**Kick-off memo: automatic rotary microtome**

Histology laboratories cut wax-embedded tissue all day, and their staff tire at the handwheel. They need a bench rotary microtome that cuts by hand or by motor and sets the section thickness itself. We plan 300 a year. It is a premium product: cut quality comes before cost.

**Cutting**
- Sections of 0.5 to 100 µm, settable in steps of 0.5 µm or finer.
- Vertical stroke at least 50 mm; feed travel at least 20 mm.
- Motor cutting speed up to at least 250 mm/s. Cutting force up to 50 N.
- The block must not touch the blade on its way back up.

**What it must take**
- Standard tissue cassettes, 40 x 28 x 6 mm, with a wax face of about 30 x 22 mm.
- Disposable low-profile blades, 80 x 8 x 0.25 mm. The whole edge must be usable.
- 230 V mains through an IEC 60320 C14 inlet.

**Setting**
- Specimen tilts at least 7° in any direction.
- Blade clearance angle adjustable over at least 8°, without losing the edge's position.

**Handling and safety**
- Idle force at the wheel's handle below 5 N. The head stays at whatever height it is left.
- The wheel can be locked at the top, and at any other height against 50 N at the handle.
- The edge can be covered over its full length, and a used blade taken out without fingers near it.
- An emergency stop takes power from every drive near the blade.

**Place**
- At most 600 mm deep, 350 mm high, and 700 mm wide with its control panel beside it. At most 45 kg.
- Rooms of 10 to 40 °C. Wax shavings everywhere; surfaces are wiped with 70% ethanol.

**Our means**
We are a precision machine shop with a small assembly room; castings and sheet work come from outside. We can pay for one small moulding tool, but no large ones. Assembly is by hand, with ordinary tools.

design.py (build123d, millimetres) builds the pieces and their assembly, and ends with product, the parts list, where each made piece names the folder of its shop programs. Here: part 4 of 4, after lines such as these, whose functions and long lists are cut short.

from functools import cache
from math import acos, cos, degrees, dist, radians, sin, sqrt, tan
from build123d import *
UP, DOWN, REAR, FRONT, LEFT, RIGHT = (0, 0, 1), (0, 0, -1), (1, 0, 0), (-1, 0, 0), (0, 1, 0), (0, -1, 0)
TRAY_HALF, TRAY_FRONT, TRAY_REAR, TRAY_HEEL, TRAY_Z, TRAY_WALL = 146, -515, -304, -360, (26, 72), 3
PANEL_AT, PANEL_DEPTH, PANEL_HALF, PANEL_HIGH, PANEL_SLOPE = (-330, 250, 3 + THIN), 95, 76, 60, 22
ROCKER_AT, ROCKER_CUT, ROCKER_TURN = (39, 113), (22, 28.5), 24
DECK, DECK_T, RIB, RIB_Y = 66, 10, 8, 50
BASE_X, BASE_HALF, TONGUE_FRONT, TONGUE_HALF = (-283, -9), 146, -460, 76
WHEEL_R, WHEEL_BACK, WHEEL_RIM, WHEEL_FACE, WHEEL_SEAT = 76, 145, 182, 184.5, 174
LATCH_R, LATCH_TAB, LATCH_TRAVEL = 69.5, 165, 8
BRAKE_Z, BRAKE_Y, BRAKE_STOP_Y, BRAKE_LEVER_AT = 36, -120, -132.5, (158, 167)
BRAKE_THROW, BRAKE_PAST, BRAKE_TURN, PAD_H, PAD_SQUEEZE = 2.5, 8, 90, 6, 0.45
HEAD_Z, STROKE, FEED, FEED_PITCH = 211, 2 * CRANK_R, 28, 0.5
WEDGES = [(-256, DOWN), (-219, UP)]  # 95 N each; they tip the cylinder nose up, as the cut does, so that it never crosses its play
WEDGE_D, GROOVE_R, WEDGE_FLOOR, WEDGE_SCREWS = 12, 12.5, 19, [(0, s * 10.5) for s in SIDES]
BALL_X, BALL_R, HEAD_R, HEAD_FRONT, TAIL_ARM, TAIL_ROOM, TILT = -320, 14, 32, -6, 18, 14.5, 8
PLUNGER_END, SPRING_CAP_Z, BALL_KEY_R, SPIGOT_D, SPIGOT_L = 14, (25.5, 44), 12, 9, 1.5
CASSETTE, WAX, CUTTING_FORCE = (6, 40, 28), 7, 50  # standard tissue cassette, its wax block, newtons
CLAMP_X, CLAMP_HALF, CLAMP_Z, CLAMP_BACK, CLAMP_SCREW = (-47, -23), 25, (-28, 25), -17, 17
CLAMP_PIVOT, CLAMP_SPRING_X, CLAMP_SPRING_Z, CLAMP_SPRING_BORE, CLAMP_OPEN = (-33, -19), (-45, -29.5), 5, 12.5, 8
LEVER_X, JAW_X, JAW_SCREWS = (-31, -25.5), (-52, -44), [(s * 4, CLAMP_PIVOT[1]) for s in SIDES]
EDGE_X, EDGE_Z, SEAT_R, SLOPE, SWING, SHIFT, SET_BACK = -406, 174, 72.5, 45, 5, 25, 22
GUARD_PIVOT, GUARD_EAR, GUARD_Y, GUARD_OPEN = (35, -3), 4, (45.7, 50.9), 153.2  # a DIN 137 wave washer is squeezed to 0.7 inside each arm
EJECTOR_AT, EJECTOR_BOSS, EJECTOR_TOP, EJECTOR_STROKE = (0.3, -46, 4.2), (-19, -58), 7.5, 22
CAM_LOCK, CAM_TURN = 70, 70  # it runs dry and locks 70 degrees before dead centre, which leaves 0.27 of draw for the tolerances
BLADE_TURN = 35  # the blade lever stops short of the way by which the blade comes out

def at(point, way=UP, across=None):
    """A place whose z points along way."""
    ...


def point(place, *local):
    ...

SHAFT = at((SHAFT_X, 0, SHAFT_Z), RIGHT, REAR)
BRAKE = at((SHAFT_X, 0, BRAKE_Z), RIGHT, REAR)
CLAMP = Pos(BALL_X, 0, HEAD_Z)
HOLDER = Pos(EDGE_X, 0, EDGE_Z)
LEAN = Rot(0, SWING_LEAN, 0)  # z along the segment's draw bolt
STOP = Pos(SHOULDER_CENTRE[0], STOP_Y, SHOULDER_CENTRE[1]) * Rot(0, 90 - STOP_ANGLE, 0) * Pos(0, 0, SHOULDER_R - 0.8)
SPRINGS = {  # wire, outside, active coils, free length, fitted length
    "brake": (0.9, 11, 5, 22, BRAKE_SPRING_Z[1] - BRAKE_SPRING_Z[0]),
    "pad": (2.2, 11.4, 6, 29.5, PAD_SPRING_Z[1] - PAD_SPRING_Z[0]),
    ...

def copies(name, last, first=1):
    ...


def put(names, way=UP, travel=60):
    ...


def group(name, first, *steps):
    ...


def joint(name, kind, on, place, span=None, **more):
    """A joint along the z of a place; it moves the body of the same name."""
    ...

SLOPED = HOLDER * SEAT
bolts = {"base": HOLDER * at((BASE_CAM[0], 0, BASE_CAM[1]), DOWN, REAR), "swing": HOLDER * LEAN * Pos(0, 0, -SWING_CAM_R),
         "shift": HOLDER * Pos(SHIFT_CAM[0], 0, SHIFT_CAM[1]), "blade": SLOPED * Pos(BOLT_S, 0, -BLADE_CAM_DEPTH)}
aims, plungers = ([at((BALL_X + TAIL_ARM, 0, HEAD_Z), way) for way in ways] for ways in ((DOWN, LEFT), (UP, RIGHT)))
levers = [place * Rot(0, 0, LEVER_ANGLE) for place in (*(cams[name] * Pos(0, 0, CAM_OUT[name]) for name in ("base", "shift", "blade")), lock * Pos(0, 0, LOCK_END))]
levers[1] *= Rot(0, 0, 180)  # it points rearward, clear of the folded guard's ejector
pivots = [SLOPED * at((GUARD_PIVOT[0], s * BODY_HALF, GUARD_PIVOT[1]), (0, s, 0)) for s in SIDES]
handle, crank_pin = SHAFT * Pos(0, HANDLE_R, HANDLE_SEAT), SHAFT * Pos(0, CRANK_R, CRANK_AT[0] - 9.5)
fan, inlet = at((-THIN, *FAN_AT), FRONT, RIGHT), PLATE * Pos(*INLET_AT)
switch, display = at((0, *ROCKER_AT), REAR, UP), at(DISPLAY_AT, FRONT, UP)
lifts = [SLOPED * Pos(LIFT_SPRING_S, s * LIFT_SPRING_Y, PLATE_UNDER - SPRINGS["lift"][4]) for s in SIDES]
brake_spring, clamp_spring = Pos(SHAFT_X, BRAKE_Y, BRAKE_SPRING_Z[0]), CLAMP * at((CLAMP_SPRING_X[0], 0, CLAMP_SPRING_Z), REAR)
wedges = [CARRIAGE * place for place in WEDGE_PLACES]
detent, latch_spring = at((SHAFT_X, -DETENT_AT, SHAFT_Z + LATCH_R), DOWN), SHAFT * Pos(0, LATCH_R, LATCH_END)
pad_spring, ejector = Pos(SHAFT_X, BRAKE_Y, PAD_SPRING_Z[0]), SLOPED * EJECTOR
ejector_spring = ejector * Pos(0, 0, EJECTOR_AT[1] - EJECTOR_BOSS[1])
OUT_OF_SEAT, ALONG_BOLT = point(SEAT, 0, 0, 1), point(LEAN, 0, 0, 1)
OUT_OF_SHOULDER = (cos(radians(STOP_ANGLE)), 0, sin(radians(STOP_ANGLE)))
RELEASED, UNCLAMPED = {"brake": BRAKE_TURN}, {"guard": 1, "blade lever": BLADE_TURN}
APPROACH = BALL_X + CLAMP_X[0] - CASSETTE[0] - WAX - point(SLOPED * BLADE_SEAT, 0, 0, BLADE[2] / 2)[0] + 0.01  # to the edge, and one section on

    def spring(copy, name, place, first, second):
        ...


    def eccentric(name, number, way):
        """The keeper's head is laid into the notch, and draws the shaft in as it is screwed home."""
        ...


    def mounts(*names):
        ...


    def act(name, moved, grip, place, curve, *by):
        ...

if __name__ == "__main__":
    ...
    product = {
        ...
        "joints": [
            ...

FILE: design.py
            joint("shift bolt", "slide", "swing", bolts["shift"], [-0.1, 0.9]),
            joint("plate", "slide", "shift", bolts["blade"], [0, 0.9]),
            joint("guard", "hinge", "shift", pivots[1], [0, GUARD_OPEN], holds_by=["Guard washer-1", "Blade guard-1"]),
            joint("ejector", "slide", "guard", ejector, [-EJECTOR_STROKE, 0], after=UNCLAMPED),
            joint("blade", "slide", "shift", at(HOLDER.position, RIGHT), [0, 120], comes_out=True, after=UNCLAMPED, holds_by=["Pressure plate-1", "Blade-1"]),
            joint("waste tray", "slide", "frame", at((TONGUE_FRONT, 0, DECK), FRONT), [0, 160], comes_out=True, holds_by=["Tray magnet-1", "Base-1"]),
            joint("emergency stop", "slide", "frame", STOP, [-4, 0]),  # it latches, and is released by a twist
            joint("rocker", "hinge", "frame", switch * at((0, 0, 0), LEFT), [0, ROCKER_TURN]),
            joint("fan", "hinge", "frame", fan),
        ],
        "loops": [{"between": ["yoke", "wheel"], "at": point(crank_pin, 0, 0, 4), "axis": LEFT}],
        "couples": [
            {"follows": "motor", "drive": "wheel", "between": ["Motor pulley-1", "Shaft pulley-1"], "belt": "Belt-1"},  # with the clutch closed; open, it leaves the motor's shaft standing
            *[{"follows": "feed", "drive": "spindle", "ratio": FEED_PITCH / 360, "between": [copy, "Feed spindle-1"]} for copy in ("Feed nut-1", "Bracing nut-1")],
        ],
        "followers": [
            {"joint": "tappet", "between": ["Brake tappet-1", "Brake shaft-1"], "toward": -1},
            {"joint": "brake bolt", "between": ["Brake link pin-1", "Brake tappet-1"], "toward": 1},
            {"joint": "detent", "between": ["Detent ball-1", "Latch bolt-1"], "toward": -1},
            {"joint": "front wedge", "between": ["Guide wedge-1", "Feed cylinder-1"], "toward": -1},
            {"joint": "rear wedge", "between": ["Guide wedge-2", "Feed cylinder-1"], "toward": -1},
            {"joint": "blade", "between": ["Blade-1", "Ejector finger-1"], "pushed": True},
            {"joint": "aim.tilt", "between": ["Head ball-1", "Aiming screw-2"], "toward": 1},
            {"joint": "aim.lean", "between": ["Head ball-1", "Aiming screw-1"], "toward": -1},
            {"joint": "top plunger", "between": ["Plunger-1", "Head ball-1"], "toward": -1},
            {"joint": "side plunger", "between": ["Plunger-2", "Head ball-1"], "toward": -1},
            {"joint": "base bolt", "between": ["Base bolt-1", "Base eccentric-1"], "toward": 1},
            {"joint": "plate", "between": ["Pressure plate-1", "Blade eccentric-1"], "toward": 1},
            *[{"joint": f"{cam.lower()} bolt", "between": [f"{cam} bolt-1", f"{cam} eccentric-1"], "pushed": True} for cam in ("Swing", "Shift")],
        ],
        "stops": [{"joint": name, "at": end, "between": pair} for name, ends, *pair in (
            ("brake", (0, BRAKE_TURN), "Brake shaft-1", "Brake stop screw-1"), ("latch", (0, LATCH_TRAVEL), "Latch pin-1", "Handwheel-1"),
            ("feed", (0, FEED), "Limit pin-1", "Carriage-1"), ("jaw", (CLAMP_OPEN,), "Cassette lever-1", "Clamp body-1"),
            ("holder", (SET_BACK,), "Base bolt-1", "Holder guide-1"), ("swing", (-SWING, SWING), "Holder segment-1", "Stop pin-1"),
            ("shift", (-SHIFT, SHIFT), "Blade body-1", "Stop pin-2"), ("guard", (0,), "Blade guard-1", "Pressure plate-1"), ("guard", (GUARD_OPEN,), "Blade guard-1", "Holder segment-1"),
            ("base lever", (CAM_TURN,), "Base eccentric-1", "Keeper screw-1"), ("swing key", (CAM_TURN,), "Swing eccentric-1", "Keeper screw-2"),
            ("shift lever", (CAM_TURN,), "Shift eccentric-1", "Keeper screw-3"), ("blade lever", (BLADE_TURN,), "Blade eccentric-1", "Keeper screw-4"),
            ("base lever", (0,), "Base eccentric-1", "Base bolt-1"), ("swing key", (0,), "Swing bolt-1", "Holder segment-1"),
            ("shift lever", (0,), "Shift bolt-1", "Blade body-1"), ("blade lever", (0,), "Blade eccentric-1", "Pressure plate-1"),
            ("ejector", (-EJECTOR_STROKE, 0), "Ejector finger-1", "Blade guard-1"), ("waste tray", (0,), "Waste tray-1", "Base-1")) for end in ends],
        "springs": [
            spring("Brake spring-1", "brake", brake_spring, "brake bolt", "frame"),
            spring("Pad spring-1", "pad", pad_spring, "tappet", "brake bolt"),
            spring("Latch spring-1", "latch", latch_spring, "latch", "wheel"),
            spring("Wedge spring-1", "wedge", wedges[0] * Pos(0, 0, WEDGE_FLOOR), "front wedge", "stroke"),
            spring("Wedge spring-2", "wedge", wedges[1] * Pos(0, 0, WEDGE_FLOOR), "rear wedge", "stroke"),
            spring("Ejector spring-1", "ejector", ejector_spring, "guard", "ejector"),
            spring("Clamp spring-1", "clamp", clamp_spring, "aim", "jaw"),
            spring("Plunger spring-1", "plunger", plungers[0] * Pos(0, 0, PLUNGER_END), "top plunger", "feed"),
            spring("Plunger spring-2", "plunger", plungers[1] * Pos(0, 0, PLUNGER_END), "side plunger", "feed"),
            *[spring(copy, "lift", place, "shift", "plate") for copy, place in zip(copies("Lift spring", 2), lifts)],
        ],
        "order": [
            {"put": ["Base-1"]}, put(copies("Foot", 6), DOWN), put(copies("Foot screw", 6), DOWN),
            put("Column-1"), put(copies("Frame screw", 4)),
            group("carriage", "Carriage-1",
                  group("ram", "Feed cylinder-1", put("Head pin-1", FRONT), put("Feed nut-1", REAR), put(copies("Feed nut screw", 2), REAR),
                        group("spindle", "Feed spindle-1", put("Bracing nut-1", FRONT)), put("@spindle", REAR),
                        put(copies("Bracing spring", 2), REAR), put(copies("Bracing screw", 2), REAR)),
                  put("@ram", FRONT, 200), put("Limit pin-1"),
                  *[put(names, way) for k, (_, way) in enumerate(WEDGES, 1)
                    for names in (f"Guide wedge-{k}", f"Wedge spring-{k}", f"Wedge cover-{k}", copies("Wedge screw", 2 * k, 2 * k - 1))],
                  put(["Thrust bearing seat-1", "Thrust bearing runner-1"], REAR), put("Feed housing-1", REAR),
                  put(["Thrust bearing seat-2", "Thrust bearing runner-2"], REAR), put("Spindle nut-1", REAR), put("Coupling-1", REAR),
                  group("stepper", ["Feed motor-1", "Feed motor shaft-1"], put("Stepper plate-1", FRONT), put(copies("Stepper screw", 4), FRONT)),
                  put("@stepper", REAR), put(copies("Housing screw", 4), REAR, 100), put(copies("Coupling screw", 2), LEFT),
                  put("Slot cover-1", FRONT), put(copies("Cover screw", 2), FRONT), put(copies("Proximity switch", 2)), put(copies("Sensor screw", 2)),
                  put(mounts("carriage")), put("Carriage anchor screw-1"),
                  put(["Fixed rail-1", "Moving rail-1"], LEFT), put(["Fixed rail-2", "Moving rail-2"], LEFT), put(copies("Moving rail screw", 6), LEFT)),
            put("@carriage", RIGHT), put(copies("Fixed rail screw", 6), LEFT), put(copies("Preload screw", 3), REAR),
            group("brake bolt", "Brake tappet-1", put("Pad spring-1"), put("Brake bolt-1"), put("Brake link pin-1", LEFT)),
            put("@brake bolt"), put("Brake spring-1"), put("Brake post-1"), put(copies("Post screw", 2)),
            put("Lock switch-1"), put("Sensor screw-4"), put("Brake flag-1"), put("Brake pad-1"),
            group("main shaft", "Bearing block-1", put(["Bearing outer ring-1", "Bearing inner ring-1"], RIGHT), put("Main shaft-1", LEFT, 120),
                  put(["Inner spacer-1", "Outer spacer-1"], RIGHT, 100), put(["Bearing outer ring-2", "Bearing inner ring-2"], RIGHT, 100),
                  put("Bearing cap-1", RIGHT), put(copies("Bearing cap screw", 4), RIGHT), put("Pulley spacer-1", RIGHT), put(["Crank key-1", "Drive key-1"], REAR),
                  put("Crank-1", LEFT), put("Crank pin-1", LEFT), put("Sliding block-1", LEFT), put("Shaft pulley-1", RIGHT), put("Brake drum-1", RIGHT), put(["Drive pin-1", "Encoder ring-1"], RIGHT)),
            {"put": ["@main shaft"], "path": [(0, -10, 0), (0, 0, 250)]}, put(copies("Frame screw", 8, 5), UP, 30), put("Proximity switch-3"), put("Sensor screw-3"), put(mounts("block")),
            group("cutting drive", ["Cutting motor-1", "Cutting motor shaft-1"], put("Motor bracket-1", RIGHT), put(copies("Motor screw", 4), RIGHT),
                  put(["Clutch field-1", "Clutch rotor-1"], RIGHT), put(copies("Clutch screw", 2), RIGHT), put("Motor pulley-1", RIGHT), put("Pulley screw-1", REAR)),
            put("@cutting drive", REAR, 120), {"put": ["Belt-1"], "in_place": "wound"},  # endless, laid over both pulleys while the bracket is free
            put(copies("Bracket screw", 2)), put(mounts("deck front", "deck right", "deck left")),
            group("catch", "Catch plate-1", put("Latch switch spacer-1", LEFT), put("Lock switch-2", LEFT), put("Latch switch screw-1", LEFT), put(mounts("catch"), LEFT),
                  put("Encoder reader-1", LEFT), put(copies("Reader screw", 2), RIGHT)),
            put("@catch", RIGHT), put(copies("Catch screw", 4), RIGHT),

            group("electronics", "Chassis-1", put("Earth stud-2", RIGHT), put("Earth nut-2", RIGHT), put(copies("Standoff", 4), LEFT), put("Power supply-1", LEFT),
                  put(copies("Supply screw", 4), RIGHT), put("Controller board-1", RIGHT), put(copies("Board screw", 4), RIGHT),
                  put(mounts("loop", "chassis"), RIGHT), put("Chassis anchor screw-1", RIGHT), put(mounts("mains", "earth"), REAR)),
            put("@electronics", UP, 250), put(copies("Bracket screw", 4, 3), UP, 20),
            put("Bed plate-1"), put(copies("Bed screw", 2)), put("Holder guide-1"), put(copies("Guide screw", 4)),
            group("hood", "Hood-1", put(copies("Hood insert", 4), REAR),  # the inserts come cast in
                  put(["Emergency stop body-1", "Emergency stop head-1"], OUT_OF_SHOULDER),
                  put("Emergency stop ring-1", -Vector(OUT_OF_SHOULDER)), put("Read-out-1", FRONT), put("Remote socket-1", LEFT), put("Socket nut-1", RIGHT),
                  put("Slot wiper-1", REAR), put(mounts("roof right", "roof left", "nose"), DOWN), put(mounts("cheek", "side"), RIGHT)),
            {"put": ["@hood"], "path": [(0, 0, 45), (-20, 0, 0), (0, 0, 260)]}, put(copies("Hood screw", 2), RIGHT), put(copies("Hood screw", 4, 3), LEFT),
            group("rear plate", "Rear plate-1", put("Earth stud-1", FRONT), put(["Fan frame-1", "Fan rotor-1"], FRONT), put("Fan guard-1", REAR),
                  put(copies("Fan screw", 4), REAR), *[{"put": [copy], "path": [(-7, 0, 0), (0, 30 * s, 0)]} for copy, s in zip(copies("Fan nut", 4), (-1, -1, 1, 1))],
                  put("Mains inlet-1", REAR), put(copies("Inlet screw", 2), REAR), put(copies("Inlet nut", 2), FRONT), put(["Mains switch-1", "Rocker-1"], REAR),
                  put("Inlet earth nut-1", FRONT), put("Earth nut-1", FRONT), put(mounts("rear plate"), FRONT)),
            put("@rear plate", REAR), put(copies("Plate washer", 4), REAR), put(copies("Plate screw", 4), REAR),
            group("brake lever", "Brake shaft-1", put("Brake lever-1", RIGHT)), put("@brake lever", RIGHT), put("Brake stop screw-1", DOWN),
            group("handwheel", "Handwheel-1", put(copies("Balance weight", 3), LEFT), put(["Detent body-1", "Detent ball-1"]),
                  put("Latch spring-1", LEFT), put("Latch bolt-1", LEFT) | {"aside": {"Detent ball-1": (0, 0, -0.8)}},
                  put("Latch pin-1"), put("Latch tab-1"), put("Handle-1", RIGHT), put("Handle axle-1", RIGHT, 120), put("Handle cap-1", RIGHT)),
            put("@handwheel", RIGHT), put("Wheel screw-1", RIGHT),
            group("head body", "Head body-1", put("Ball key pin-1", RIGHT)),
            put("@head body", FRONT), put("Head screw-1", FRONT), put("Head ball-1", FRONT), put("Head cap-1", FRONT), put(copies("Head cap screw", 4), FRONT),
            put("Aiming screw-1", DOWN), put("Aiming screw-2", LEFT), put("Lock screw-1"),
            *[put(f"{name}-{k}", way) for k, way in ((1, UP), (2, RIGHT)) for name in ("Plunger", "Plunger spring", "Spring cap")],
            put("Clamp lever-4"), put("Lever screw-4"), put("Clamp back-1", FRONT), put("Clamp back screw-1", FRONT),
            group("cassette clamp", "Clamp body-1", put("Clamp spring-1", REAR), put("Cassette lever-1", REAR), put("Lever pivot-1", RIGHT),
                  put("Cassette jaw-1", FRONT), put(copies("Jaw screw", 2), FRONT)),
            put("@cassette clamp", FRONT), put(copies("Clamp body screw", 2), FRONT),
            group("blade holder", "Holder base-1", put("Stop pin-1", ALONG_BOLT), put("Base bolt-1", DOWN), *eccentric("base", 1, RIGHT),
                  group("segment", "Holder segment-1", put("Stop pin-2"), put("Swing bolt-1", point(LEAN, 1, 0, 0))),
                  put("@segment", ALONG_BOLT), *eccentric("swing", 2, LEFT),
                  group("blade body", "Blade body-1", put("Shift bolt-1", LEFT), put(copies("Lift spring", 2), OUT_OF_SEAT),
                        put("Pressure plate-1", OUT_OF_SEAT),
                        group("guard", "Blade guard-1", put("Ejector spring-1", LEFT), put("Ejector-1", LEFT), put("Ejector finger-1", OUT_OF_SEAT)),
                        *eccentric("blade", 4, RIGHT), put("@guard", OUT_OF_SEAT), put(copies("Guard washer", 2), OUT_OF_SEAT),
                        put("Guard screw-1", LEFT), put("Guard screw-2", RIGHT)),
                  put("@blade body"), *eccentric("shift", 3, LEFT),
                  *[put(f"{name}-{k}", way) for k, way in ((1, RIGHT), (2, LEFT), (3, RIGHT)) for name in ("Clamp lever", "Lever screw")]),
            put("@blade holder", FRONT, 120),
            group("waste tray", "Waste tray-1", put(copies("Tray magnet", 2), REAR)), put("@waste tray", FRONT, 180),
            put("Panel plug-1", LEFT),
            group("panel", "Panel case-1", put("Touch display-1", point(Rot(0, -PANEL_SLOPE, 0), 0, 0, 1)), put("Panel bush-1", REAR)),
            put("@panel"), put("Panel sole-1", DOWN), put(copies("Panel screw", 4), DOWN), put(copies("Panel foot", 4), DOWN),
            put("Top tray-1"), put("Cassette-1", FRONT), put("Blade-1", RIGHT, 120),
        ],
        "beside": ["Panel case-1", "Touch display-1", "Panel bush-1", "Panel sole-1", *copies("Panel screw", 4), *copies("Panel foot", 4)],
        "show": [
            {"move": {"rocker": ROCKER_TURN, "brake": BRAKE_TURN, "guard": GUARD_OPEN}, "seconds": 1},
            {"move": {"spindle": 360 * APPROACH / FEED_PITCH, "fan": 720}, "seconds": 1.5},
            {"move": {"wheel": 1080, "fan": 2520}, "seconds": 3.5, "steady": True},
        ],
        "spec": {
            "size": [524, 597, 307], "grams": 37500, "volts": 230, "watts": 100, "rpm": 93,
            "wetted": ["Blade-1", "Pressure plate-1", "Clamp body-1", "Cassette jaw-1", "Waste tray-1"], "meets": ["water", "ethanol"], "range_c": [10, 40],
            "work": [{"drive": "wheel", "by": "hand", "out": "stroke", "travel": STROKE, "newtons": CUTTING_FORCE},
                     {"drive": "spindle", "by": "motor", "out": "feed", "travel": FEED, "newtons": CUTTING_FORCE, "rated": 260}],
            "loads": [{"on": "Clamp body-1", "newtons": CUTTING_FORCE, "way": UP}, {"on": "Blade body-1", "newtons": CUTTING_FORCE, "way": DOWN}],
            "acts": [
                act("latch the wheel", "latch", "Latch tab-1", SHAFT * Pos(0, WHEEL_R + 7, LATCH_TAB), [(0, 5), (1.3, -4), (LATCH_TRAVEL, -2)], ["Detent ball-1", "Latch bolt-1"], "Latch spring-1", "bought ball plunger"),
                act("spring clamp", "jaw", "Cassette lever-1", CLAMP * Pos(JAW_X[1] + 4, 0, 52), [(0, 22), (CLAMP_OPEN, 30)], "Clamp spring-1"),
                act("change the cassette", "cassette", "Cassette-1", CLAMP * Pos(CLAMP_X[0] - 3, 20, 0), [(0, 0.2), (20, 0.1)], ["Cassette-1", "Clamp body-1"]),
                act("fold the guard away", "guard", "Blade guard-1", SLOPED * Pos(0, GUARD_Y[1], 2.5), [(0, 3.5), (GUARD_OPEN, 3)], ["Guard washer-1", "Blade guard-1"]),
                act("unclamp the blade", "blade lever", "Clamp lever-3", levers[2] * Pos(36, 0), [(0, 20), (5, 1), (BLADE_TURN, 0.3)], ["Blade eccentric-1", "Pressure plate-1"], "the hand's preload"),
                act("eject the blade", "ejector", "Ejector-1", ejector_spring * Pos(0, 0, SPRINGS["ejector"][4] + 4), [(0, 1.2), (-EJECTOR_STROKE, 5.2)], "Ejector spring-1", "wax film"),
                act("unclamp the holder", "base lever", "Clamp lever-1", levers[0] * Pos(36, 0), [(0, 25), (5, 1), (CAM_TURN, 0.3)], ["Base eccentric-1", "Base bolt-1"], "the hand's preload"),
                act("aim the specimen", "lower knob", "Aiming screw-1", aims[0] * Pos(7, 0, HEAD_R + 10), [(0, 15), (720, 13)], "Plunger spring-1", ["Aiming screw-1", "Head body-1"]),
                act("release the brake", "brake", "Brake lever-1", BRAKE * Pos(0, 36, BRAKE_LEVER_AT[0] + 4), [(0, 12), (BRAKE_PAST, 10), (55, -4), (BRAKE_TURN, -0.3)],
                    "Pad spring-1", "Brake spring-1", ["Brake pad-1", "Brake drum-1"]),
                act("cut by hand", "wheel", "Handle-1", handle * Pos(0, 0, 45), [(0, 2), (90, 3), (180, 2), (360, 2)], "grease", "drag of belt and clutch"),  # idle; the cut adds up to half its own force
                act("emergency stop", "emergency stop", "Emergency stop head-1", STOP * Pos(0, 0, 26), [(0, 5), (-2.5, 15), (-4, 8)], "bought latch"),
                act("drawer", "waste tray", "Waste tray-1", Pos(TRAY_FRONT, 0, TRAY_Z[1] - 5), [(0, 30), (3, 5), (160, 2)], *copies("Tray magnet", 2)),
            ],
        },
    }
